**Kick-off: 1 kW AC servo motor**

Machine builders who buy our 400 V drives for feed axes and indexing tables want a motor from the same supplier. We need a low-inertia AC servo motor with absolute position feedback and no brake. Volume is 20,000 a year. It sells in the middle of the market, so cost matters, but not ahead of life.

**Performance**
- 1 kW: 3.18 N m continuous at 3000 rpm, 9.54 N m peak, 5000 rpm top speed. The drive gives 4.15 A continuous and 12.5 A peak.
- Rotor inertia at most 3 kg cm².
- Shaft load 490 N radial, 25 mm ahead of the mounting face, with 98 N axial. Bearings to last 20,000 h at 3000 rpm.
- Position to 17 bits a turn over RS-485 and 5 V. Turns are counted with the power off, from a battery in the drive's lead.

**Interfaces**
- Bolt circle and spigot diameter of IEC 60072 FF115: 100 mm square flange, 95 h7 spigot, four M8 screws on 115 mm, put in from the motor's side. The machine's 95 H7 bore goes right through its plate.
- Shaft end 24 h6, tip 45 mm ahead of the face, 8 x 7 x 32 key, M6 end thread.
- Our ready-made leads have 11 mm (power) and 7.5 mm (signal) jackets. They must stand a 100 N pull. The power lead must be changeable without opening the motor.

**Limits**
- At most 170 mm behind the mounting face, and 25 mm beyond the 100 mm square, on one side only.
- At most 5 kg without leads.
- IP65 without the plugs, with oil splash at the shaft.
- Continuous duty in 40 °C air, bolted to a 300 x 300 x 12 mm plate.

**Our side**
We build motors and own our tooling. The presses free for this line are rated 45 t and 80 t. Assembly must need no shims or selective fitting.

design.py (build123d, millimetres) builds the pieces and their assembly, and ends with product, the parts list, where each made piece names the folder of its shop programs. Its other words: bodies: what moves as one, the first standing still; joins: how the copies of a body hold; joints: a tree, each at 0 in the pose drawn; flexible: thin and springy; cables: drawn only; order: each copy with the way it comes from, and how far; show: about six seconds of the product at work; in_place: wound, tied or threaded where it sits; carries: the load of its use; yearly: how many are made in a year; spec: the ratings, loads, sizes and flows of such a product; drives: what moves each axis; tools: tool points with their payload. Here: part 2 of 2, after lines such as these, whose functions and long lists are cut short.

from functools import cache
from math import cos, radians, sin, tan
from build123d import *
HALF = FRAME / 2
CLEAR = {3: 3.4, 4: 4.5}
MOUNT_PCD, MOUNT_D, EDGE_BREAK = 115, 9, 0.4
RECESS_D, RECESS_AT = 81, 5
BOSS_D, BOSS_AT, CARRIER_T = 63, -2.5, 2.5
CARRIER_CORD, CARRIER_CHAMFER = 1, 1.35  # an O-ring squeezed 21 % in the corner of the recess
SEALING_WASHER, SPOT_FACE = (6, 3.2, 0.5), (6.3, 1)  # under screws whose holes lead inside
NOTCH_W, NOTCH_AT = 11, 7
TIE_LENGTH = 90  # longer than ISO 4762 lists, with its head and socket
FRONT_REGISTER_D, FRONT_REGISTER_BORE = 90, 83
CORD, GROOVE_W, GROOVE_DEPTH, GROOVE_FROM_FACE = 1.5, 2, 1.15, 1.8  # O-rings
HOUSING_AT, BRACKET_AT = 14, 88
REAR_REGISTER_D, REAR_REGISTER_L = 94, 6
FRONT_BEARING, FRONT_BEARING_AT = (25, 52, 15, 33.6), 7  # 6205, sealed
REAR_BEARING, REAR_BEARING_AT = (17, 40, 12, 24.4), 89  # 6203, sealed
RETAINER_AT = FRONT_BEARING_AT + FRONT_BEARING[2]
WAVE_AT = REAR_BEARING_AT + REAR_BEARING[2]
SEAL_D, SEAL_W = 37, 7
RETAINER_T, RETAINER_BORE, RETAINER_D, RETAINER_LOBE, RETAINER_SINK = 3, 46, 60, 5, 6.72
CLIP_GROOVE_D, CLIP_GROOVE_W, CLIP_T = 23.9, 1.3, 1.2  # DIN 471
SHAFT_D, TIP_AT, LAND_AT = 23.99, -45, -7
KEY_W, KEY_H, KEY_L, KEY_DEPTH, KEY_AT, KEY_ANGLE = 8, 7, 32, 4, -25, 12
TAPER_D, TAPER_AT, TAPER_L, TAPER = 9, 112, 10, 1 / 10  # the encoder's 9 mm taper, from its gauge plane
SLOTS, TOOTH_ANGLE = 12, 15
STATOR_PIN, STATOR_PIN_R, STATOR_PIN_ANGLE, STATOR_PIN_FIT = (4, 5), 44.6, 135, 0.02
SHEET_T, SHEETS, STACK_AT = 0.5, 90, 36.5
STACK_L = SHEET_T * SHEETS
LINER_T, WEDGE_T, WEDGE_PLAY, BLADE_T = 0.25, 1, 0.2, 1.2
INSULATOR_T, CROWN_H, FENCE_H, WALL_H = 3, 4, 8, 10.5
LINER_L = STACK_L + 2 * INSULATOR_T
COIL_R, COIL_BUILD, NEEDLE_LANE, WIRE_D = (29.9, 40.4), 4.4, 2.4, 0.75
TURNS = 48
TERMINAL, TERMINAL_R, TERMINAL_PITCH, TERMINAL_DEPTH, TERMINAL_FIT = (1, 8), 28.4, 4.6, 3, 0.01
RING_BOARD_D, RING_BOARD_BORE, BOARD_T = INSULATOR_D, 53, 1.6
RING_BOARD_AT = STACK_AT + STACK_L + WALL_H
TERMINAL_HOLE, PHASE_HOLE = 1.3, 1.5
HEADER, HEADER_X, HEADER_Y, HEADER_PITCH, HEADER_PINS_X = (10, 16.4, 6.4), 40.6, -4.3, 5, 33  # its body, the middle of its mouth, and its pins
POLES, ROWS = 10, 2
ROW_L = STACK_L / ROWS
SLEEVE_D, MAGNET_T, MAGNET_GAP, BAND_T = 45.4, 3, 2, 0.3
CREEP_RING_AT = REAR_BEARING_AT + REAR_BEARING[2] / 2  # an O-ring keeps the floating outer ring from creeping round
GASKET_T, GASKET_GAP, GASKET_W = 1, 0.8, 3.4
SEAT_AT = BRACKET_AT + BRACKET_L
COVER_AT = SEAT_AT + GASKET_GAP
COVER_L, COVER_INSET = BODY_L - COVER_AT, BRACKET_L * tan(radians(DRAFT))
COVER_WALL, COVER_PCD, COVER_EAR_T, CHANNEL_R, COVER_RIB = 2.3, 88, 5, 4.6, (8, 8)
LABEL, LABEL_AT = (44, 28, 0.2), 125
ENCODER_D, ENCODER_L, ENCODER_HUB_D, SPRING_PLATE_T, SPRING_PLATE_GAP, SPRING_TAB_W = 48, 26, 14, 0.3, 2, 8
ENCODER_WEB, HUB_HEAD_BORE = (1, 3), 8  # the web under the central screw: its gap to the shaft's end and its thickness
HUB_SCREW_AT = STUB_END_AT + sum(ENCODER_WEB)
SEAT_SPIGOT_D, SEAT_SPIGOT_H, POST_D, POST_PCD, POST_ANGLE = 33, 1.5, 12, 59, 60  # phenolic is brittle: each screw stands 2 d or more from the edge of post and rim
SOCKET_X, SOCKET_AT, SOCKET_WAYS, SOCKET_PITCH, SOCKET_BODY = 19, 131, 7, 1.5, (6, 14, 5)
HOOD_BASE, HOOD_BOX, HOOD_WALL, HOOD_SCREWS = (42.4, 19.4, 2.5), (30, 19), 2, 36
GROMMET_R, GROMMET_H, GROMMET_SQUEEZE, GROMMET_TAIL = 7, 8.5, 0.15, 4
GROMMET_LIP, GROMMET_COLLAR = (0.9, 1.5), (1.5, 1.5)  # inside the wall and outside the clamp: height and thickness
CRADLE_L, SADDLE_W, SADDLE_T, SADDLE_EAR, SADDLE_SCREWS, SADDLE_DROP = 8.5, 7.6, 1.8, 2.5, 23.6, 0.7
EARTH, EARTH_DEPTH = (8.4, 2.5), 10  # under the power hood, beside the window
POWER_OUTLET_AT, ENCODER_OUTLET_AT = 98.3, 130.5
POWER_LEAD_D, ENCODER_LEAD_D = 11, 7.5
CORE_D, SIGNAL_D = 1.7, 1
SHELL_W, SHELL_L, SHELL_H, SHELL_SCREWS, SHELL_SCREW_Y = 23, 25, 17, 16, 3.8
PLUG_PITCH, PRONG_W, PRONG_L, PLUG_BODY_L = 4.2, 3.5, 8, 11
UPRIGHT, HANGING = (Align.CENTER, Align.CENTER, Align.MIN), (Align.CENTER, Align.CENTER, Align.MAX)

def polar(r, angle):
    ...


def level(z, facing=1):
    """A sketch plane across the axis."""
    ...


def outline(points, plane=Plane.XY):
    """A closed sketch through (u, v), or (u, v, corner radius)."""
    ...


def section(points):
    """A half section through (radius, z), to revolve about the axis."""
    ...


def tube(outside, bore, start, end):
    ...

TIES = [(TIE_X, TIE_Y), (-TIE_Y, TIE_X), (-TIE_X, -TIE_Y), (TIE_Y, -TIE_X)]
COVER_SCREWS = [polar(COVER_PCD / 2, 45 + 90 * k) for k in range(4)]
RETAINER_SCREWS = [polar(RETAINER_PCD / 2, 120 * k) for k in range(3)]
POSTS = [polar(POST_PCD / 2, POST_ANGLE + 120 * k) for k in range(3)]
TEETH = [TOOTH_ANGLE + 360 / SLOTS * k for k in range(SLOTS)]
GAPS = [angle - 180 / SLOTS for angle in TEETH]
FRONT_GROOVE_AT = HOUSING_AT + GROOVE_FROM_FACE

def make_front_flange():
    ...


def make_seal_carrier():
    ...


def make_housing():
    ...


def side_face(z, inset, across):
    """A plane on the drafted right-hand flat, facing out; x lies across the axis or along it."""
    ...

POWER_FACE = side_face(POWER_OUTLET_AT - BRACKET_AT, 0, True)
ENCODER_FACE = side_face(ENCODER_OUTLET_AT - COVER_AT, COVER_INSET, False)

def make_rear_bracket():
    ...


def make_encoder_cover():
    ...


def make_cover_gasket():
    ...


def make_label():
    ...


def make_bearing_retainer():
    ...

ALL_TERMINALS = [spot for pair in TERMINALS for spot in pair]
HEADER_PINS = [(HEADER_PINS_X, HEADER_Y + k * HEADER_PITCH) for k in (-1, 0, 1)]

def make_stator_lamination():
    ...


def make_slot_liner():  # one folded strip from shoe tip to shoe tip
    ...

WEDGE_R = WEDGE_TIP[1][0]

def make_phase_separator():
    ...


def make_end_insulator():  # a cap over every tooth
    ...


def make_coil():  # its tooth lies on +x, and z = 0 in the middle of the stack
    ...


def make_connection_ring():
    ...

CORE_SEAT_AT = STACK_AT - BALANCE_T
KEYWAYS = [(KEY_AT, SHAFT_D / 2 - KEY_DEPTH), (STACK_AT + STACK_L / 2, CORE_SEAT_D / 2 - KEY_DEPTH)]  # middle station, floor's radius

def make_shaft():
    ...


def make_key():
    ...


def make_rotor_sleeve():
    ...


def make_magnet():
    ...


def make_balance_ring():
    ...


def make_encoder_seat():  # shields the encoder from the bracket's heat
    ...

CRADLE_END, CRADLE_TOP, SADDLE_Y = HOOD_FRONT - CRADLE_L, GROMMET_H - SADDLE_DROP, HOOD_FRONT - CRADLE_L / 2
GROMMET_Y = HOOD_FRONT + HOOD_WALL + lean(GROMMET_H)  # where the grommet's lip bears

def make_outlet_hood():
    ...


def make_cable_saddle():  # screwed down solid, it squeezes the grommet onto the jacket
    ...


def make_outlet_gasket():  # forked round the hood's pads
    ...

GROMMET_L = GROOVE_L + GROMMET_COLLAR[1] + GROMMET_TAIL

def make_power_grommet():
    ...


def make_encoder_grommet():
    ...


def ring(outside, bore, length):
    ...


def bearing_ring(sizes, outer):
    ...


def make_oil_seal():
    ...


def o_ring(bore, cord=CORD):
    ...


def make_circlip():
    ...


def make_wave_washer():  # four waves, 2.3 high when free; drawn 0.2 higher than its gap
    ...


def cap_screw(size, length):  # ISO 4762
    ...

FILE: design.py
@cache
def pan_screw(size, length):  # ISO 7045
    head, high = {2.5: (5, 2.1), 3: (5.6, 2.4), 4: (8, 3.1)}[size]
    with BuildPart() as screw:
        revolve(section([(0, -length), (0.38 * size, -length), (size / 2, 0.12 * size - length), (size / 2, 0), (head / 2, 0), (head / 2, high, 0.55 * high), (0, high)]), Axis.Z)
        with BuildSketch(level(high)):
            Rectangle(size, 0.22 * size)
            Rectangle(0.22 * size, size)
        extrude(amount=-0.55 * high, mode=Mode.SUBTRACT)
    return screw.part


@cache
def sunk_screw(size, length):  # ISO 10642
    head, key = {3: (RETAINER_SINK, 2)}[size]
    with BuildPart() as screw:
        revolve(section([(0, -length), (0.4 * size, -length), (size / 2, 0.1 * size - length), (size / 2, (size - head) / 2), (head / 2, 0), (0, 0)]), Axis.Z)
        with BuildSketch():
            RegularPolygon(key / 2, 6, major_radius=False)
        extrude(amount=-0.44 * size, mode=Mode.SUBTRACT)
    return screw.part


@cache
def pin(diameter, length):
    with BuildPart() as part:
        Cylinder(diameter / 2, length, align=UPRIGHT)
        chamfer(part.edges().filter_by(GeomType.CIRCLE), diameter / 10)
    return part.part


@cache
def make_earth_lug():
    with BuildPart() as lug:
        with BuildSketch():
            Circle(4)
            Rectangle(7, 3.4, align=(Align.MIN, Align.CENTER))
        extrude(amount=0.8)
        Hole(4.3 / 2)
        with BuildSketch(Plane.YZ.offset(5.5)):
            with Locations((0, 1.7)):
                Circle(1.7)
        extrude(amount=4.5)
        with BuildSketch(Plane.YZ.offset(7)):
            with Locations((0, 1.7)):
                Circle(CORE_D / 2 + 0.05)
        extrude(amount=3, mode=Mode.SUBTRACT)
    return lug.part


@cache
def make_encoder_body():  # z = 0 under its spring plate; bearings, disc, optics, turn counter and board are inside
    deep, wide, high = SOCKET_BODY
    with BuildPart() as body:
        revolve(tube(ENCODER_D, ENCODER_HUB_D + 0.1, SPRING_PLATE_GAP, ENCODER_L), Axis.Z)
        with BuildSketch():
            Circle(ENCODER_D / 2)
            with PolarLocations(POST_PCD / 2 - 4, 3, POST_ANGLE):
                SlotCenterToCenter(8, SPRING_TAB_W)
            Circle(ENCODER_D / 2 - 7, mode=Mode.SUBTRACT)
            with Locations(*POSTS):
                Circle(CLEAR[3] / 2, mode=Mode.SUBTRACT)
        extrude(amount=SPRING_PLATE_T)
        # the plate is riveted to the body midway between its tabs
        with PolarLocations(ENCODER_D / 2 - 3.5, 3, POST_ANGLE + 60):
            Cylinder(2.5, SPRING_PLATE_GAP, align=UPRIGHT)
        # keyed socket, open toward +x
        with Locations((SOCKET_X, 0, SOCKET_AT - TAPER_AT)):
            Box(deep, wide, high, align=(Align.MIN, Align.CENTER, Align.MIN))
            with Locations((1, 0, high / 2)):
                Box(deep, wide - 2, high - 1.4, align=(Align.MIN, Align.CENTER, Align.CENTER), mode=Mode.SUBTRACT)
            with Locations((1, 0, high - 1)):
                Box(deep, 4, 1, align=(Align.MIN, Align.CENTER, Align.MIN), mode=Mode.SUBTRACT)
    return body.part


@cache
def make_encoder_shaft():  # z = 0 at the mouth of its taper
    seat, end = HUB_SCREW_AT - TAPER_AT, ENCODER_L - 6
    floor = seat - ENCODER_WEB[1]
    narrow = (TAPER_D - TAPER * floor) / 2
    with BuildPart() as hub:
        revolve(section([(TAPER_D / 2, 0), (ENCODER_HUB_D / 2, 0), (ENCODER_HUB_D / 2, end), (HUB_HEAD_BORE / 2, end), (HUB_HEAD_BORE / 2, seat), (CLEAR[4] / 2, seat), (CLEAR[4] / 2, floor), (narrow, floor)]), Axis.Z)
    return hub.part


@cache
def make_board_plug():  # keyed by the rib on its top
    deep, wide, high = SOCKET_BODY
    with BuildPart() as plug:
        with Locations((1, 0, high / 2)):
            Box(deep + 1, wide - 2, high - 1.4, align=(Align.MIN, Align.CENTER, Align.CENTER))
        with Locations((1, 0, high - 1)):
            Box(deep + 1, 3.8, 0.9, align=(Align.MIN, Align.CENTER, Align.MIN))
    return plug.part


PHASE_PLUG_L, CATCH_H = 10, 0.6  # how far the plug stands out of its header, and the catch that its latch takes


def phase_nose(play):
    """The section in which plug and header meet; one corner is cut off as their key."""
    w, low, high = HEADER[1] / 2 - 1 + play, 1 - play, HEADER[2] - 1 + play
    return outline([(-w, low), (w, low), (w, high - 1.5), (w - 1.5, high), (-w, high)], Plane.YZ)


@cache
def make_phase_header():  # z = 0 on the board, and x = 0 at its mouth
    deep, wide, high = HEADER
    with BuildPart() as header:
        Box(deep, wide, high, align=(Align.MAX, Align.CENTER, Align.MIN))
        extrude(phase_nose(0.05), deep - 3, dir=(-1, 0, 0), mode=Mode.SUBTRACT)
        extrude(outline([(-3, high), (-0.5, high), (-3, high + CATCH_H)], Plane.XZ), 1.5, both=True)
        with Locations(*[(x - HEADER_X, y - HEADER_Y) for x, y in HEADER_PINS]):
            Cylinder(PHASE_HOLE / 2 - 0.15, BOARD_T + 0.7, align=HANGING)
    return header.part


@cache
def make_phase_plug():
    deep, high = HEADER[0] - 3, HEADER[2]
    latch = [(-3.1, high + 0.05), (-3.1, high + CATCH_H + 0.1), (5.5, high + CATCH_H + 0.1), (5.5, high - 1), (7, high - 1), (7, high + 1), (PHASE_PLUG_L - 0.7, high + 1), (PHASE_PLUG_L - 0.7, high + 2), (-4.6, high + 1.6), (-4.6, high + 0.05)]
    with BuildPart() as plug:
        extrude(phase_nose(0), deep, dir=(-1, 0, 0))
        extrude(phase_nose(0), PHASE_PLUG_L, dir=(1, 0, 0))
        extrude(outline(latch, Plane.XZ), 2, both=True)
        with BuildSketch(Plane.YZ.offset(PHASE_PLUG_L)):
            with Locations((0, high / 2)):
                with GridLocations(HEADER_PITCH, 0, 3, 1):
                    Circle(CORE_D / 2 + 0.1)
        extrude(amount=-3, mode=Mode.SUBTRACT)
    return plug.part


@cache
def backshell(lead):  # the lead enters along +y at the origin
    with BuildPart() as shell:
        Box(SHELL_W, SHELL_L, SHELL_H, align=(Align.CENTER, Align.MIN, Align.CENTER))
        fillet(shell.edges().filter_by(Axis.Z), 1)
        # collar round the lead
        with BuildSketch(Plane.XZ):
            Circle(lead / 2 + 1)
        extrude(amount=3)
        with BuildSketch(Plane.XZ.offset(3)):
            Circle(lead / 2)
        extrude(amount=-12, mode=Mode.SUBTRACT)
        # grip grooves on both faces
        with Locations((0, 12, SHELL_H / 2), (0, 12, -SHELL_H / 2)):
            with GridLocations(0, 1.8, 1, 4):
                Box(SHELL_W - 5, 1, 1.4, mode=Mode.SUBTRACT)
        with Locations((0, SHELL_SCREW_Y, SHELL_H / 2)):
            with GridLocations(SHELL_SCREWS, 0, 2, 1):
                CounterBoreHole(2.5 / 2, 2.7, 2.2, 15.5)
    return shell.part


@cache
def plug(ways):  # ways by ways, with its latch on -x
    width = ways * PLUG_PITCH + 3
    tail = -5 if width > SHELL_W - 8 else 0.5
    latch = [(-width / 2 - x, y) for x, y in ((0.5, 19), (0.5, 16.5), (2.5, 16.5), (3.5, 11), (6, 3), (4.2, tail), (6.2, tail), (8.5, 3), (6.5, 14), (3.5, 19))]
    with BuildPart() as part:
        Box(width, PLUG_BODY_L, width - 1, align=(Align.CENTER, Align.MIN, Align.CENTER))
        with BuildSketch(Plane.XZ.offset(-PLUG_BODY_L)):
            with GridLocations(PLUG_PITCH, PLUG_PITCH, ways, ways):
                RectangleRounded(PRONG_W, PRONG_W, 0.4)
                Rectangle(2, 2, mode=Mode.SUBTRACT)
        extrude(amount=-PRONG_L)
        extrude(outline(latch), 3.5, both=True)
        with Locations((-width / 2 - 2.5, 9, 0)):
            Box(5, 3, 7)
    return part.part


def at(station, angle=0, x=0, y=0):
    """A place on the motor: at a station, turned about the axis, and off the axis."""
    return Location((0, 0, HALF), (-90, 0, 0)) * Pos(x, y, station) * Rot(0, 0, angle)


def on_rotor(station, angle=0):
    return at(station, KEY_ANGLE + angle)


FLIP = Rot(180, 0, 0)
POWER_OUTLET = at(BRACKET_AT) * POWER_FACE.location
ENCODER_OUTLET = at(COVER_AT) * ENCODER_FACE.location
OUTLETS = [POWER_OUTLET, ENCODER_OUTLET]
CARRIER_SEATS = [at(RECESS_AT - CARRIER_T + SPOT_FACE[1], 20, *spot) * FLIP for spot in RETAINER_SCREWS]
HOOD_SEATS = [outlet * Pos(side * HOOD_SCREWS / 2, 0, GASKET_GAP + HOOD_BASE[2]) for outlet in OUTLETS for side in (-1, 1)]
IN_HOOD = Location((0, GROMMET_Y, GASKET_GAP + GROMMET_H), (90, 0, 0))
SADDLES = [outlet * Pos(0, SADDLE_Y, GASKET_GAP + CRADLE_TOP) for outlet in OUTLETS]
EARTH_LUG = POWER_OUTLET * Pos(*EARTH, 0.5) * Rot(0, 0, 180)
ON_ENCODER = at(SOCKET_AT, 0, SOCKET_X)
ON_RING = at(RING_BOARD_AT + BOARD_T, 0, HEADER_X, HEADER_Y)
STATOR_KEY = at(STACK_AT + STACK_L / 2, STATOR_PIN_ANGLE) * Location((STATOR_PIN_R, 0, 0), (0, 90, 0))
ENCODER_PLUG = Location((-65.5, 16, 24), (23, 6, 37))
POWER_PLUG = Location((-82.5, 50, SHELL_H / 2), (0, 0, 38))

if __name__ == "__main__":
    assembly = Compound(children=[
        at(HOUSING_AT) * make_housing(),  # Housing-1
        at(0) * make_front_flange(),  # Front flange-1
        at(BRACKET_AT) * make_rear_bracket(),  # Rear bracket-1
        *[at(NOTCH_AT, 0, *spot) * FLIP * cap_screw(4, TIE_LENGTH) for spot in TIES],  # Tie screw
        at(FRONT_GROOVE_AT + GROOVE_W / 2) * o_ring(FRONT_REGISTER_D - 2 * CORD),  # Front O-ring-1
        at(BRACKET_AT - GROOVE_FROM_FACE - GROOVE_W / 2) * o_ring(REAR_REGISTER_D - 2 * CORD),  # Rear O-ring-1
        at(RECESS_AT - 0.4 * CARRIER_CORD) * o_ring(RECESS_D - 2 * CARRIER_CORD, CARRIER_CORD),  # Carrier O-ring-1
        at(BOSS_AT) * make_seal_carrier(),  # Seal carrier-1
        at(RECESS_AT - SEAL_W) * make_oil_seal(),  # Oil seal-1
        at(FRONT_BEARING_AT) * bearing_ring(FRONT_BEARING, True),  # Front bearing outer ring-1
        at(FRONT_BEARING_AT) * bearing_ring(FRONT_BEARING, False),  # Front bearing inner ring-1
        at(REAR_BEARING_AT) * bearing_ring(REAR_BEARING, True),  # Rear bearing outer ring-1
        at(REAR_BEARING_AT) * bearing_ring(REAR_BEARING, False),  # Rear bearing inner ring-1
        at(RETAINER_AT) * make_bearing_retainer(),  # Bearing retainer-1
        *[at(RETAINER_AT + RETAINER_T, 0, *spot) * sunk_screw(3, 10) for spot in RETAINER_SCREWS],  # Retainer screw
        *[seat * ring(*SEALING_WASHER) for seat in CARRIER_SEATS],  # Sealing washer
        *[seat * Pos(0, 0, SEALING_WASHER[2]) * pan_screw(3, 8) for seat in CARRIER_SEATS],  # Carrier screw
        at(WAVE_AT - 0.2) * make_wave_washer(),  # Wave washer-1
        at(CREEP_RING_AT) * o_ring(REAR_BEARING[1] - 1),  # Bearing O-ring-1
        STATOR_KEY * pin(*STATOR_PIN),  # Stator pin-1
        *[at(STACK_AT + k * SHEET_T) * make_stator_lamination() for k in range(SHEETS)],  # Stator lamination
        *[at(STACK_AT - INSULATOR_T, angle) * make_slot_liner() for angle in GAPS],  # Slot liner
        at(STACK_AT) * FLIP * make_end_insulator(),  # End insulator-1
        at(STACK_AT + STACK_L) * make_end_insulator(),  # End insulator-2
        *[at(STACK_AT + STACK_L / 2, angle) * make_coil() for angle in TEETH],  # Coil
        *[at(STACK_AT + STACK_L / 2, angle) * Plane.YZ.offset(WEDGE_R).location * make_phase_separator() for angle in GAPS],  # Phase separator
        *[at(STACK_AT + STACK_L + FENCE_H - TERMINAL_DEPTH, 0, *spot) * pin(*TERMINAL) for spot in ALL_TERMINALS],  # Coil terminal
        at(RING_BOARD_AT) * make_connection_ring(),  # Connection ring-1
        ON_RING * make_phase_header(),  # Phase header-1
        ON_RING * make_phase_plug(),  # Phase plug-1
        POWER_OUTLET * Pos(*EARTH) * ring(8, 4.3, 0.5),  # Toothed washer-1
        EARTH_LUG * make_earth_lug(),  # Earth lug-1
        EARTH_LUG * Pos(0, 0, 0.8) * pan_screw(4, 8),  # Earth screw-1
        on_rotor(0) * make_shaft(),  # Shaft-1
        *[on_rotor(middle) * Pos(0, -floor, 0) * make_key() for middle, floor in KEYWAYS],  # Key
        on_rotor(FRONT_BEARING_AT - CLIP_T) * make_circlip(),  # Circlip-1
        *[on_rotor(station) * make_balance_ring() for station in (CORE_SEAT_AT, STACK_AT + STACK_L)],  # Balance ring
        *[on_rotor(STACK_AT + row * ROW_L) * make_rotor_sleeve() for row in range(ROWS)],  # Rotor sleeve
        *[on_rotor(STACK_AT + row * ROW_L, 360 / POLES * k) * make_magnet() for row in range(ROWS) for k in range(POLES)],  # Magnet
        on_rotor(STACK_AT) * ring(SLEEVE_D + 2 * (MAGNET_T + BAND_T), SLEEVE_D + 2 * MAGNET_T, STACK_L),  # Rotor band-1
        at(SEAT_AT) * make_encoder_seat(),  # Encoder seat-1
        at(TAPER_AT) * make_encoder_body(),  # Encoder body-1
        on_rotor(TAPER_AT) * make_encoder_shaft(),  # Encoder shaft-1
        on_rotor(HUB_SCREW_AT) * cap_screw(4, 12),  # Hub screw-1
        *[at(TAPER_AT + SPRING_PLATE_T, 0, *spot) * pan_screw(3, 10) for spot in POSTS],  # Encoder screw
        ON_ENCODER * make_board_plug(),  # Board plug-1
        at(SEAT_AT) * make_cover_gasket(),  # Cover gasket-1
        at(COVER_AT) * make_encoder_cover(),  # Encoder cover-1
        *[at(COVER_AT + COVER_EAR_T, 0, *spot) * pan_screw(3, 12) for spot in COVER_SCREWS],  # Cover screw
        at(COVER_AT, -90) * side_face(LABEL_AT - COVER_AT, COVER_INSET, True).location * make_label(),  # Label-1
        *[outlet * make_outlet_gasket() for outlet in OUTLETS],  # Outlet gasket
        *[outlet * Pos(0, 0, GASKET_GAP) * make_outlet_hood() for outlet in OUTLETS],  # Outlet hood
        POWER_OUTLET * IN_HOOD * make_power_grommet(),  # Power grommet-1
        ENCODER_OUTLET * IN_HOOD * make_encoder_grommet(),  # Encoder grommet-1
        *[saddle * make_cable_saddle() for saddle in SADDLES],  # Cable saddle
        *[saddle * Pos(side * SADDLE_SCREWS / 2, 0, SADDLE_EAR) * pan_screw(3, 8) for saddle in SADDLES for side in (-1, 1)],  # Saddle screw
        *[seat * pan_screw(3, 8) for seat in HOOD_SEATS],  # Hood screw
        ENCODER_PLUG * backshell(ENCODER_LEAD_D),  # Encoder backshell-1
        ENCODER_PLUG * Pos(0, SHELL_L, 0) * plug(3),  # Encoder plug-1
        POWER_PLUG * backshell(POWER_LEAD_D),  # Power backshell-1
        POWER_PLUG * Pos(0, SHELL_L, 0) * Rot(0, 180, 0) * plug(2),  # Power plug-1
        *[place * Pos(side * SHELL_SCREWS / 2, SHELL_SCREW_Y, SHELL_H / 2 - 2.2) * pan_screw(2.5, 12) for place in (ENCODER_PLUG, POWER_PLUG) for side in (-1, 1)],  # Backshell screw
    ])


def copies(name, count, first=1):
    return [f"{name}-{k}" for k in range(first, first + count)]


def made(name, material, finish, **more):
    return {name: {"folder": name.lower().replace(" ", "_"), "material": material, "finish": finish, **more}}


def way(place, point, direction):
    """A point of a cable and its heading, given in a place's own coordinates."""
    start = (place * Pos(*point)).position
    heading = ((place * Pos(*point) * Pos(*direction)).position - start).normalized()
    return ["frame", [round(v, 2) for v in start], [round(v, 3) for v in heading]]


def through(points, place=Location()):
    """Points of a lead that lies free; it heads from the point before to the one after."""
    return [way(place, q, Vector(r) - Vector(p)) for p, q, r in zip(points, points[1:], points[2:])]


LEAD_H = GASKET_GAP + GROMMET_H
# A jacket runs through the clamp and the wall, and ends inside the hood. The saddle squeezes the grommet onto it
# with about 1.5 MPa over 7.6 mm, which holds 200 N on the power lead and 130 N on the encoder lead.
JACKET_END, TAIL_END = GROMMET_Y + GROMMET_LIP[1] + 0.3, GROMMET_Y - GROMMET_L
POWER_LOOP = [(59.5, 75, 50), (63, 55, 46), (76.5, 38.5, 37.5), (93.5, 24.5, 24.5), (99, 10.5, 16), (97, -5.5, 10), (86, -22, 6), (71, -38.5, 5.5), (52, -49, 5.5), (27.5, -53, 5.5), (3, -47, 5.5),
              (-14, -37.5, 5.5), (-33, -21.5, 5.5), (-54.5, -2.5, 7), (-67.5, 18.5, 8), (-80.5, 47.5, 8.5)]
ENCODER_LOOP = [(58.5, 130.5, 26), (61, 125.5, 11.5), (67.5, 113, 4), (76.5, 89.5, 6), (73.5, 67, 4), (62.5, 25, 4), (52.5, -3.5, 4), (30, -21, 4), (2.5, -21, 4), (-25.5, -16, 9), (-46.5, -8.5, 17.5), (-63.5, 14, 23)]
POWER_LEAD = [way(POWER_OUTLET, (0, JACKET_END, LEAD_H), (0, -1, 0)), way(POWER_OUTLET, (0, TAIL_END, LEAD_H), (0, -1, 0)), *through(POWER_LOOP),
              way(POWER_PLUG, (0, -3, 0), (0, 1, 0)), way(POWER_PLUG, (0, 9, 0), (0, 1, 0))]
ENCODER_LEAD = [way(ENCODER_OUTLET, (0, JACKET_END, LEAD_H), (0, -1, 0)), way(ENCODER_OUTLET, (0, TAIL_END, LEAD_H), (0, -1, 0)), *through(ENCODER_LOOP),
                way(ENCODER_PLUG, (0, -3, 0), (0, 1, 0)), way(ENCODER_PLUG, (0, 9, 0), (0, 1, 0))]

MOTOR = at(0)
SLACK_R, SLACK_X, SLACK_Z = 5.3, 6, 11.4  # the power cores' loop in the hood


def over_loop(across, up, lane):
    """A power core from the jacket's end, once round in the hood: slack for plugging in with the hood held off."""
    turn = [(polar(SLACK_R, angle), polar(1, angle + 90)) for angle in (-90, 0, 90)]
    return [way(POWER_OUTLET, (across, JACKET_END, LEAD_H + up), (0, 1, 0)), *[way(POWER_OUTLET, (SLACK_X + x, lane, SLACK_Z + z), (u, 0, w)) for (x, z), (u, w) in turn]]


def phase_core(k, across, up, lane):
    x = HEADER_Y + k * HEADER_PITCH
    return [*over_loop(across, up, lane), way(POWER_OUTLET, (x, lane / 2, SLACK_Z), (0, 0, -1)), *[way(ON_RING, (PHASE_PLUG_L - depth, k * HEADER_PITCH, HEADER[2] / 2), (-1, 0, 0)) for depth in (0, 2.8)]]


POWER_CORES = {
    "red": phase_core(-1, 1.1, -1.1, 0.6),
    "white": phase_core(0, 1.1, 1.1, 2.4),
    "black": phase_core(1, -1.1, -1.1, 4.2),
    # the longest, so that it parts last
    "green": [*over_loop(-1.1, 1.1, 6), way(POWER_OUTLET, (-11, 3.5, 9), (0, 0, -1)), way(EARTH_LUG, (10, 0, 1.7), (-1, 0, 0)), way(EARTH_LUG, (7.2, 0, 1.7), (-1, 0, 0))],
}


def out_of_hood(across, up):
    """A signal core from the end of the lead's jacket, round in the hood and through the window."""
    return [way(ENCODER_OUTLET, (across, JACKET_END, LEAD_H + up), (0, 1, 0)), way(ENCODER_OUTLET, (across, up, LEAD_H + JACKET_END), (0, 0, -1)), way(ENCODER_OUTLET, (across, up, -6), (0, 0, -1))]


SIGNAL_COLOURS = ["red", "black", "blue", "purple", "brown", "orange", "grey"]  # 5 V, ground, data +, data -, battery +, battery -, shield
SIGNAL_LAY = [(0.6, 1.05), (-0.6, 1.05), (1.2, 0), (0, 0), (-1.2, 0), (0.6, -1.05), (-0.6, -1.05)]
# A loop behind the encoder lets the cover be lifted to reach the plug: radius, angle, and height over the outlet.
SERVICE_LOOP = [(41, 0, 1), (37, 17, 2), (30, 55, 9), (26, 115, 12), (26, 180, 12), (26, 245, 12), (31, 305, 11), (36, 335, 8), (36, 360, 4)]
SIGNAL_CORES = [[*out_of_hood(across, up), *through([(*polar(r - up, a), ENCODER_OUTLET_AT + h + across) for r, a, h in SERVICE_LOOP], MOTOR),
                 way(ON_ENCODER, (SOCKET_BODY[0] + 2, (k - SOCKET_WAYS // 2) * SOCKET_PITCH, SOCKET_BODY[2] / 2), (-1, 0, 0))] for k, (across, up) in enumerate(SIGNAL_LAY)]
SHELL_THREADS = [{"male": False, "d": 2.5, "pitch": 0.45, "from": [side * SHELL_SCREWS / 2, SHELL_SCREW_Y, SHELL_H / 2 - 2.2], "to": [side * SHELL_SCREWS / 2, SHELL_SCREW_Y, -7]} for side in (-1, 1)]


def put(names, source, travel):
    return {"put": [names] if isinstance(names, str) else names, "from": list(source), "travel": travel}


def heading(place, direction):
    return way(place, (0, 0, 0), direction)[2]


def plug_steps(name, place, first):
    return [put([f"{name} backshell-1", f"{name} plug-1"], heading(place, (0, 1, 0)), 30), put(copies("Backshell screw", 2, first), heading(place, (0, 0, 1)), 15)]


def outlet_steps(k, place, grommet_name):
    """Hood, grommet and saddle hang on their ready-made lead."""
    out, name = heading(place, (0, 0, 1)), f"outlet {k}"
    return [{"group": name, "steps": [{"put": [f"Outlet hood-{k}"]}, put(grommet_name, heading(place, (0, -1, 0)), 20), put(f"Cable saddle-{k}", out, 12), put(copies("Saddle screw", 2, 2 * k - 1), out, 12)]},
            put(f"@{name}", out, 25), put(copies("Hood screw", 2, 2 * k - 1), out, 12)]


POWER_WAY = heading(POWER_OUTLET, (0, 0, 1))
KEY_WAY = heading(on_rotor(0), (0, -1, 0))
PAINT = "#4a4a46 paint"
FRONT, REAR = [0, -1, 0], [0, 1, 0]
LAMINATIONS, COILS, SEPARATORS, MAGNETS = copies("Stator lamination", SHEETS), copies("Coil", SLOTS), copies("Phase separator", SLOTS), copies("Magnet", POLES * ROWS)
LINERS, COIL_TERMINALS = copies("Slot liner", SLOTS), copies("Coil terminal", 2 * SLOTS)
ENCODER = "absolute servo encoder 48 mm, 17 bits a turn and 16 of turns, RS-485, 5 V 0.1 A, battery input, own bearings, spring plate, 9 mm taper bore"
PHASE_CONNECTOR = "3-way latching right-angle connector, 5 mm pitch, 600 V 16 A"

product = {
    "name": "AC servo motor, 1 kW, 400 V, 100 mm flange",
    "yearly": 20000,
    "pieces": {
        **made("Housing", "aluminium 6063-T6", PAINT),
        **made("Front flange", "aluminium A380", "aluminium", inside="black paint"),
        **made("Seal carrier", "aluminium A380", "black paint"),
        **made("Rear bracket", "aluminium A380", PAINT),
        **made("Encoder cover", "aluminium A380", PAINT),
        **made("Bearing retainer", "structural steel S355", "zinc steel"),
        **made("Stator lamination", "electrical steel M400-50A", "steel"),
        **made("End insulator", "PBT-GF30 V0", "#efe6cf plastic"),
        **made("Phase separator", "PBT-GF30 V0", "#efe6cf plastic"),
        **made("Connection ring", "FR4", "green"),
        **made("Shaft", "steel C45", "steel"),
        **made("Rotor sleeve", "sintered steel", "steel"),
        **made("Balance ring", "aluminium 6061-T6", "aluminium"),
        **made("Encoder seat", "bakelite", "#4a2c1c plastic"),
        **made("Cover gasket", "rubber NBR", "black rubber"),
        **made("Outlet gasket", "rubber NBR", "black rubber"),
        **made("Outlet hood", "aluminium A380", PAINT),
        **made("Cable saddle", "aluminium A380", "aluminium"),
        **made("Power grommet", "rubber NBR", "black rubber"),
        **made("Encoder grommet", "rubber NBR", "black rubber"),
        **made("Label", "PET", "#dfe6ee plastic"),
        "Coil": {"bought": f"enamelled copper wire {WIRE_D} mm, {TURNS} turns", "material": "copper", "finish": "copper", "grams": 24.5},
        "Slot liner": {"bought": f"aramid insulating paper {LINER_T} x {LINER_L:.0f}, class H", "material": "aramid", "finish": "#efe6cf plastic", "grams": 0.5, "flexible": True},  # cut and folded off the roll as it goes in
        "Coil terminal": {"bought": f"tinned bobbin pin {TERMINAL[0]} x {TERMINAL[1]} with a knurled foot", "material": "brass C260", "finish": "tin", "grams": 0.05},
        "Stator pin": {"bought": f"ISO2338 {STATOR_PIN[0]}x{STATOR_PIN[1]}"},
        **{f"Phase {part}": {"bought": PHASE_CONNECTOR, "material": "PA6 V0", "finish": "white plastic", "grams": grams} for part, grams in (("header", 1.5), ("plug", 2))},
        "Magnet": {"bought": "NdFeB arc magnet N42SH, 3 x 13 x 22.5", "material": "NdFeB", "finish": "nickel", "grams": 6.6},
        "Rotor band": {"bought": "aramid roving in epoxy", "material": "aramid", "finish": "#c9b458 plastic", "grams": 3, "flexible": True},  # limp only while it is wound, and stiff once cured
        **{f"Front bearing {side} ring": {"bought": "BEARING 6205"} for side in ("inner", "outer")},
        **{f"Rear bearing {side} ring": {"bought": "BEARING 6203"} for side in ("inner", "outer")},
        "Oil seal": {"bought": "radial shaft seal 25 x 37 x 7 FKM", "material": "rubber FKM", "finish": "#6e3630 rubber", "grams": 6},
        "Front O-ring": {"bought": "ORING 87x1.5", "material": "rubber NBR"},
        "Rear O-ring": {"bought": "ORING 91x1.5", "material": "rubber NBR"},
        "Bearing O-ring": {"bought": "ORING 39x1.5", "material": "rubber NBR"},
        "Carrier O-ring": {"bought": "ORING 79x1", "material": "rubber NBR"},
        "Sealing washer": {"bought": "fibre sealing washer 3.2 x 6 x 0.5", "material": "vulcanised fibre", "finish": "black plastic", "grams": 0.02},
        "Circlip": {"bought": "circlip DIN 471 25 x 1.2", "material": "spring steel", "finish": "blackened steel", "grams": 2, "flexible": True},
        "Wave washer": {"bought": "wave spring washer 33 x 39.4 x 0.4, free 2.3, 90 N at 1.5", "material": "spring steel", "finish": "blackened steel", "grams": 1.2, "flexible": True},
        "Key": {"bought": "parallel key DIN 6885 A 8 x 7 x 32", "material": "steel C45", "finish": "steel", "grams": 13},
        # The screws of flange, retainer, carrier, encoder, cover, hoods and saddles carry a locking patch
        "Tie screw": {"bought": f"ISO4762 M4x{TIE_LENGTH}", "finish": "blackened steel"},
        "Retainer screw": {"bought": "ISO10642 M3x10"},
        "Carrier screw": {"bought": "ISO7045 M3x8", "finish": "blackened steel"},
        "Hub screw": {"bought": "ISO4762 M4x12"},  # it draws the taper tight, which then holds about 10 N m; the screw carries no torque
        "Encoder screw": {"bought": "ISO7045 M3x10"},
        "Cover screw": {"bought": "ISO7045 M3x12", "finish": "blackened steel"},
        "Hood screw": {"bought": "ISO7045 M3x8", "finish": "blackened steel"},
        "Saddle screw": {"bought": "ISO7045 M3x8", "finish": "blackened steel"},
        "Earth screw": {"bought": "ISO7045 M4x8"},
        "Backshell screw": {"bought": "ISO7045 M2.5x12", "finish": "blackened steel"},
        "Toothed washer": {"bought": "toothed lock washer DIN 6797 A 4.3", "material": "spring steel", "finish": "zinc steel", "grams": 0.1},
        "Earth lug": {"bought": "crimp ring terminal M4, 1.5 mm2", "material": "copper", "finish": "tin", "grams": 0.7},
        "Encoder body": {"bought": ENCODER, "material": "aluminium", "finish": "aluminium", "grams": 80},
        "Encoder shaft": {"bought": ENCODER, "material": "stainless steel 304", "finish": "steel", "grams": 20},
        "Board plug": {"bought": "7-way keyed crimp plug, 1.5 mm pitch, 1 A", "material": "PA6", "finish": "white plastic", "grams": 0.4},
        **{f"Encoder {part}": {"bought": "9-way cable plug, 4.2 mm pitch, with clamping backshell", "material": "PA6", "finish": "#2a2a2a plastic", "grams": grams, **more}
           for part, grams, more in (("plug", 4, {}), ("backshell", 7, {"threads": SHELL_THREADS}))},
        **{f"Power {part}": {"bought": "4-way cable plug, 4.2 mm pitch, 600 V 13 A, with clamping backshell", "material": "PA6", "finish": "#2a2a2a plastic", "grams": grams, **more}
           for part, grams, more in (("plug", 3, {}), ("backshell", 7, {"threads": SHELL_THREADS}))},
    },
    "bodies": {
        "frame": ["Housing-1"],
        "rotor": ["Shaft-1", "Front bearing inner ring-1", "Rear bearing inner ring-1", "Circlip-1", *copies("Key", 2), *copies("Balance ring", 2), *copies("Rotor sleeve", ROWS), *MAGNETS,
                  "Rotor band-1", "Encoder shaft-1", "Hub screw-1"],
    },

    "joins": [
        *[[a, b, "glue"] for a, b in zip(LAMINATIONS, LAMINATIONS[1:])],  # bonding varnish
        *[[sheet, "Housing-1", "press"] for sheet in LAMINATIONS],  # shrunk in
        ["Stator pin-1", "Housing-1", "press"],  # sealed with retaining compound
        # impregnating varnish
        *[[liner, LAMINATIONS[SHEETS // 2], "glue"] for liner in LINERS], *[[separator, liner, "glue"] for separator, liner in zip(SEPARATORS, LINERS)],
        ["End insulator-1", LAMINATIONS[0], "glue"], ["End insulator-2", LAMINATIONS[-1], "glue"],
        *[[coil, "End insulator-2", "tie"] for coil in COILS],  # wound round both insulators
        *[[terminal, "End insulator-2", "press"] for terminal in COIL_TERMINALS],
        *[[terminal, other, "solder"] for k, terminal in enumerate(COIL_TERMINALS) for other in (COILS[k // 2], "Connection ring-1")],
        ["Phase header-1", "Connection ring-1", "solder"], ["Phase plug-1", "Phase header-1", "snap"],
        ["Oil seal-1", "Seal carrier-1", "press"],  # its rubber coat is 0.2 over the size drawn
        *[[part, "Shaft-1", "press"] for part in ("Front bearing inner ring-1", "Rear bearing inner ring-1", *copies("Balance ring", 2))],
        *[[sleeve, "Shaft-1", "glue"] for sleeve in copies("Rotor sleeve", ROWS)],  # retaining compound; the key carries the torque
        *[[key, "Shaft-1", "press"] for key in copies("Key", 2)],  # tight in P9 keyways, drawn at their nominal width
        ["Balance ring-1", "Rotor sleeve-1", "glue"], ["Balance ring-2", f"Rotor sleeve-{ROWS}", "glue"],  # the magnets' epoxy
        ["Circlip-1", "Shaft-1", "snap"],
        *[[magnet, f"Rotor sleeve-{1 + k // POLES}", "glue"] for k, magnet in enumerate(MAGNETS)],
        ["Rotor band-1", MAGNETS[0], "glue"], ["Rotor band-1", MAGNETS[-1], "glue"],  # it cures onto all twenty
        ["Board plug-1", "Encoder body-1", "press"],  # the plug is held by its friction lock
        ["Label-1", "Encoder cover-1", "glue"],
    ],
    "joints": [{"name": "shaft", "type": "hinge", "on": "frame", "moves": "rotor", "at": [0, 0, HALF], "axis": FRONT}],
    # 192 turns a phase on 0.48 mWb a pole give 31.7 V at 1000 rpm and 0.91 N m/A: 3.76 N m at 4.15 A and 11.3 at 12.5 A, with cold magnets and before losses.
    # At the top speed of 5000 rpm the lines carry 274 V of the 400.
    "drives": [{"joint": "shaft", "by": [LAMINATIONS[0], "Rotor sleeve-1"], "rated": 3.18, "peak": 9.54, "speed": 5000 * 6, "brake": False}],
    "tools": [{"on": "Shaft-1", "at": [0, KEY_AT, HALF], "payload_kg": 50}],  # the rated radial load of 490 N
    # Rails, all from the separate servo drive, which also holds the fuses, the overload trip and the stop circuit (safe torque off):
    #   400 V three-phase, 4.15 A rated and 12.5 A peak: power plug, thick lead, red, white and black cores, phase plug and header, connection ring, twelve coils in star
    #   earth: power plug, thick lead, green core, lug on the rear bracket under the hood
    #   5 V, 0.1 A: encoder plug, thin lead, board plug, encoder; an RS-485 pair returns the angle
    #   3.6 V battery, 10 uA: the same lead, to the encoder's battery input, which it draws on only while the 5 V is off
    "cables": [
        {"d": POWER_LEAD_D, "finish": "#2c2c2c rubber", "through": POWER_LEAD},
        {"d": ENCODER_LEAD_D, "finish": "#2c2c2c rubber", "through": ENCODER_LEAD},
        *[{"d": CORE_D, "finish": f"{colour} plastic", "through": core} for colour, core in POWER_CORES.items()],
        *[{"d": SIGNAL_D, "finish": f"{colour} plastic", "through": core} for colour, core in zip(SIGNAL_COLOURS, SIGNAL_CORES)],
    ],
    "order": [
        {"put": ["Housing-1"]}, put("Stator pin-1", heading(STATOR_KEY, (0, 0, 1)), 10),
        {"group": "stator", "steps": [
            {"put": LAMINATIONS[:1]}, *[put(sheet, REAR, 5) for sheet in LAMINATIONS[1:]],
            put(LINERS, REAR, 55), put("End insulator-1", FRONT, 10), put("End insulator-2", REAR, 10), put(COIL_TERMINALS, REAR, 10),
            {"put": COILS, "in_place": "wound"}, put(SEPARATORS, REAR, 65),
            {"group": "ring", "steps": [{"put": ["Connection ring-1"]}, put("Phase header-1", REAR, 5)]}, put("@ring", REAR, 10)]},
        put("@stator", REAR, 70),
        {"group": "bracket", "steps": [{"put": ["Rear bracket-1"]}, put("Rear O-ring-1", FRONT, 10), put("Wave washer-1", FRONT, 25), put("Bearing O-ring-1", FRONT, 20)]},
        put("@bracket", REAR, 15),
        {"group": "rotor", "steps": [
            {"put": ["Shaft-1"]}, put("Balance ring-1", REAR, 95), put("Key-2", KEY_WAY, 10), put("Rotor sleeve-1", REAR, 90), put("Rotor sleeve-2", REAR, 70), put("Balance ring-2", REAR, 45),
            *[put(magnet, heading(on_rotor(0, 360 / POLES * k), (1, 0, 0)), 10) for k, magnet in enumerate(MAGNETS)],
            {"put": ["Rotor band-1"], "in_place": "wound"},
            put(["Rear bearing inner ring-1", "Rear bearing outer ring-1"], REAR, 35),
            {"group": "flange", "steps": [
                {"put": ["Front flange-1"]}, put(["Front bearing inner ring-1", "Front bearing outer ring-1"], REAR, 20),
                put("Bearing retainer-1", REAR, 10), put(copies("Retainer screw", 3), REAR, 15), put("Front O-ring-1", REAR, 15)]},
            put("@flange", FRONT, 75),  # pressed by the inner ring, through the seal's opening
            put("Circlip-1", FRONT, 55), put("Carrier O-ring-1", FRONT, 55), put("Seal carrier-1", FRONT, 55), put(copies("Sealing washer", 3), FRONT, 15), put(copies("Carrier screw", 3), FRONT, 15)]},
        put("@rotor", FRONT, 115),
        put(copies("Tie screw", 4), FRONT, 100), put("Oil seal-1", FRONT, 55), put("Key-1", KEY_WAY, 10),
        put("Encoder seat-1", REAR, 20), put(["Encoder body-1", "Encoder shaft-1"], REAR, 20), put("Hub screw-1", REAR, 30), put(copies("Encoder screw", 3), REAR, 35),
        # the encoder lead's plug goes through gasket and window, and the hood is screwed on, while the cover is still off
        {"group": "cover", "steps": [{"put": ["Encoder cover-1"]}, put("Outlet gasket-2", heading(ENCODER_OUTLET, (0, 0, 1)), 10), *outlet_steps(2, ENCODER_OUTLET, "Encoder grommet-1")]},
        put("Cover gasket-1", REAR, 35), put("Board plug-1", (1, 0, 0), 12), put("@cover", REAR, 35), put(copies("Cover screw", 4), REAR, 55),
        # the power lead is plugged in and earthed from outside, and can be changed with the motor shut
        put("Outlet gasket-1", POWER_WAY, 10), put("Phase plug-1", (1, 0, 0), 20),
        put("Toothed washer-1", POWER_WAY, 5), put("Earth lug-1", POWER_WAY, 5), put("Earth screw-1", POWER_WAY, 12), *outlet_steps(1, POWER_OUTLET, "Power grommet-1"),
        put("Label-1", (0, 0, 1), 10),
        *plug_steps("Power", POWER_PLUG, 3), *plug_steps("Encoder", ENCODER_PLUG, 1),
    ],
    "show": [{"move": {"shaft": 90}, "seconds": 1}, {"move": {"shaft": -90}, "seconds": 1}, {"move": {"shaft": 1080}, "seconds": 3, "steady": True}, {"move": {"shaft": 720}, "seconds": 1.5}],
    "carries": [{"on": ["Shaft-1"], "newtons": 490}],
    # About 96 W of losses leave through the shrink fit, the housing and the flange, which is bolted to a 300 x 300 x 12 plate.
    "spec": {
        "grams": 4300, "volts": 400, "watts": 1000, "ip": 65,
        "mates": [["Front flange-1", f"PCD {MOUNT_PCD}"], ["Shaft-1", "M6"]],
        "loads": [{"on": "Shaft-1", "newtons": 490, "way": [0, 0, -1], "at": [0, KEY_AT, HALF]}, {"on": "Shaft-1", "newtons": 98, "way": REAR, "at": [0, TIP_AT, HALF]},
                  {"joint": "shaft", "newton_metres": 9.54}],
    },
}
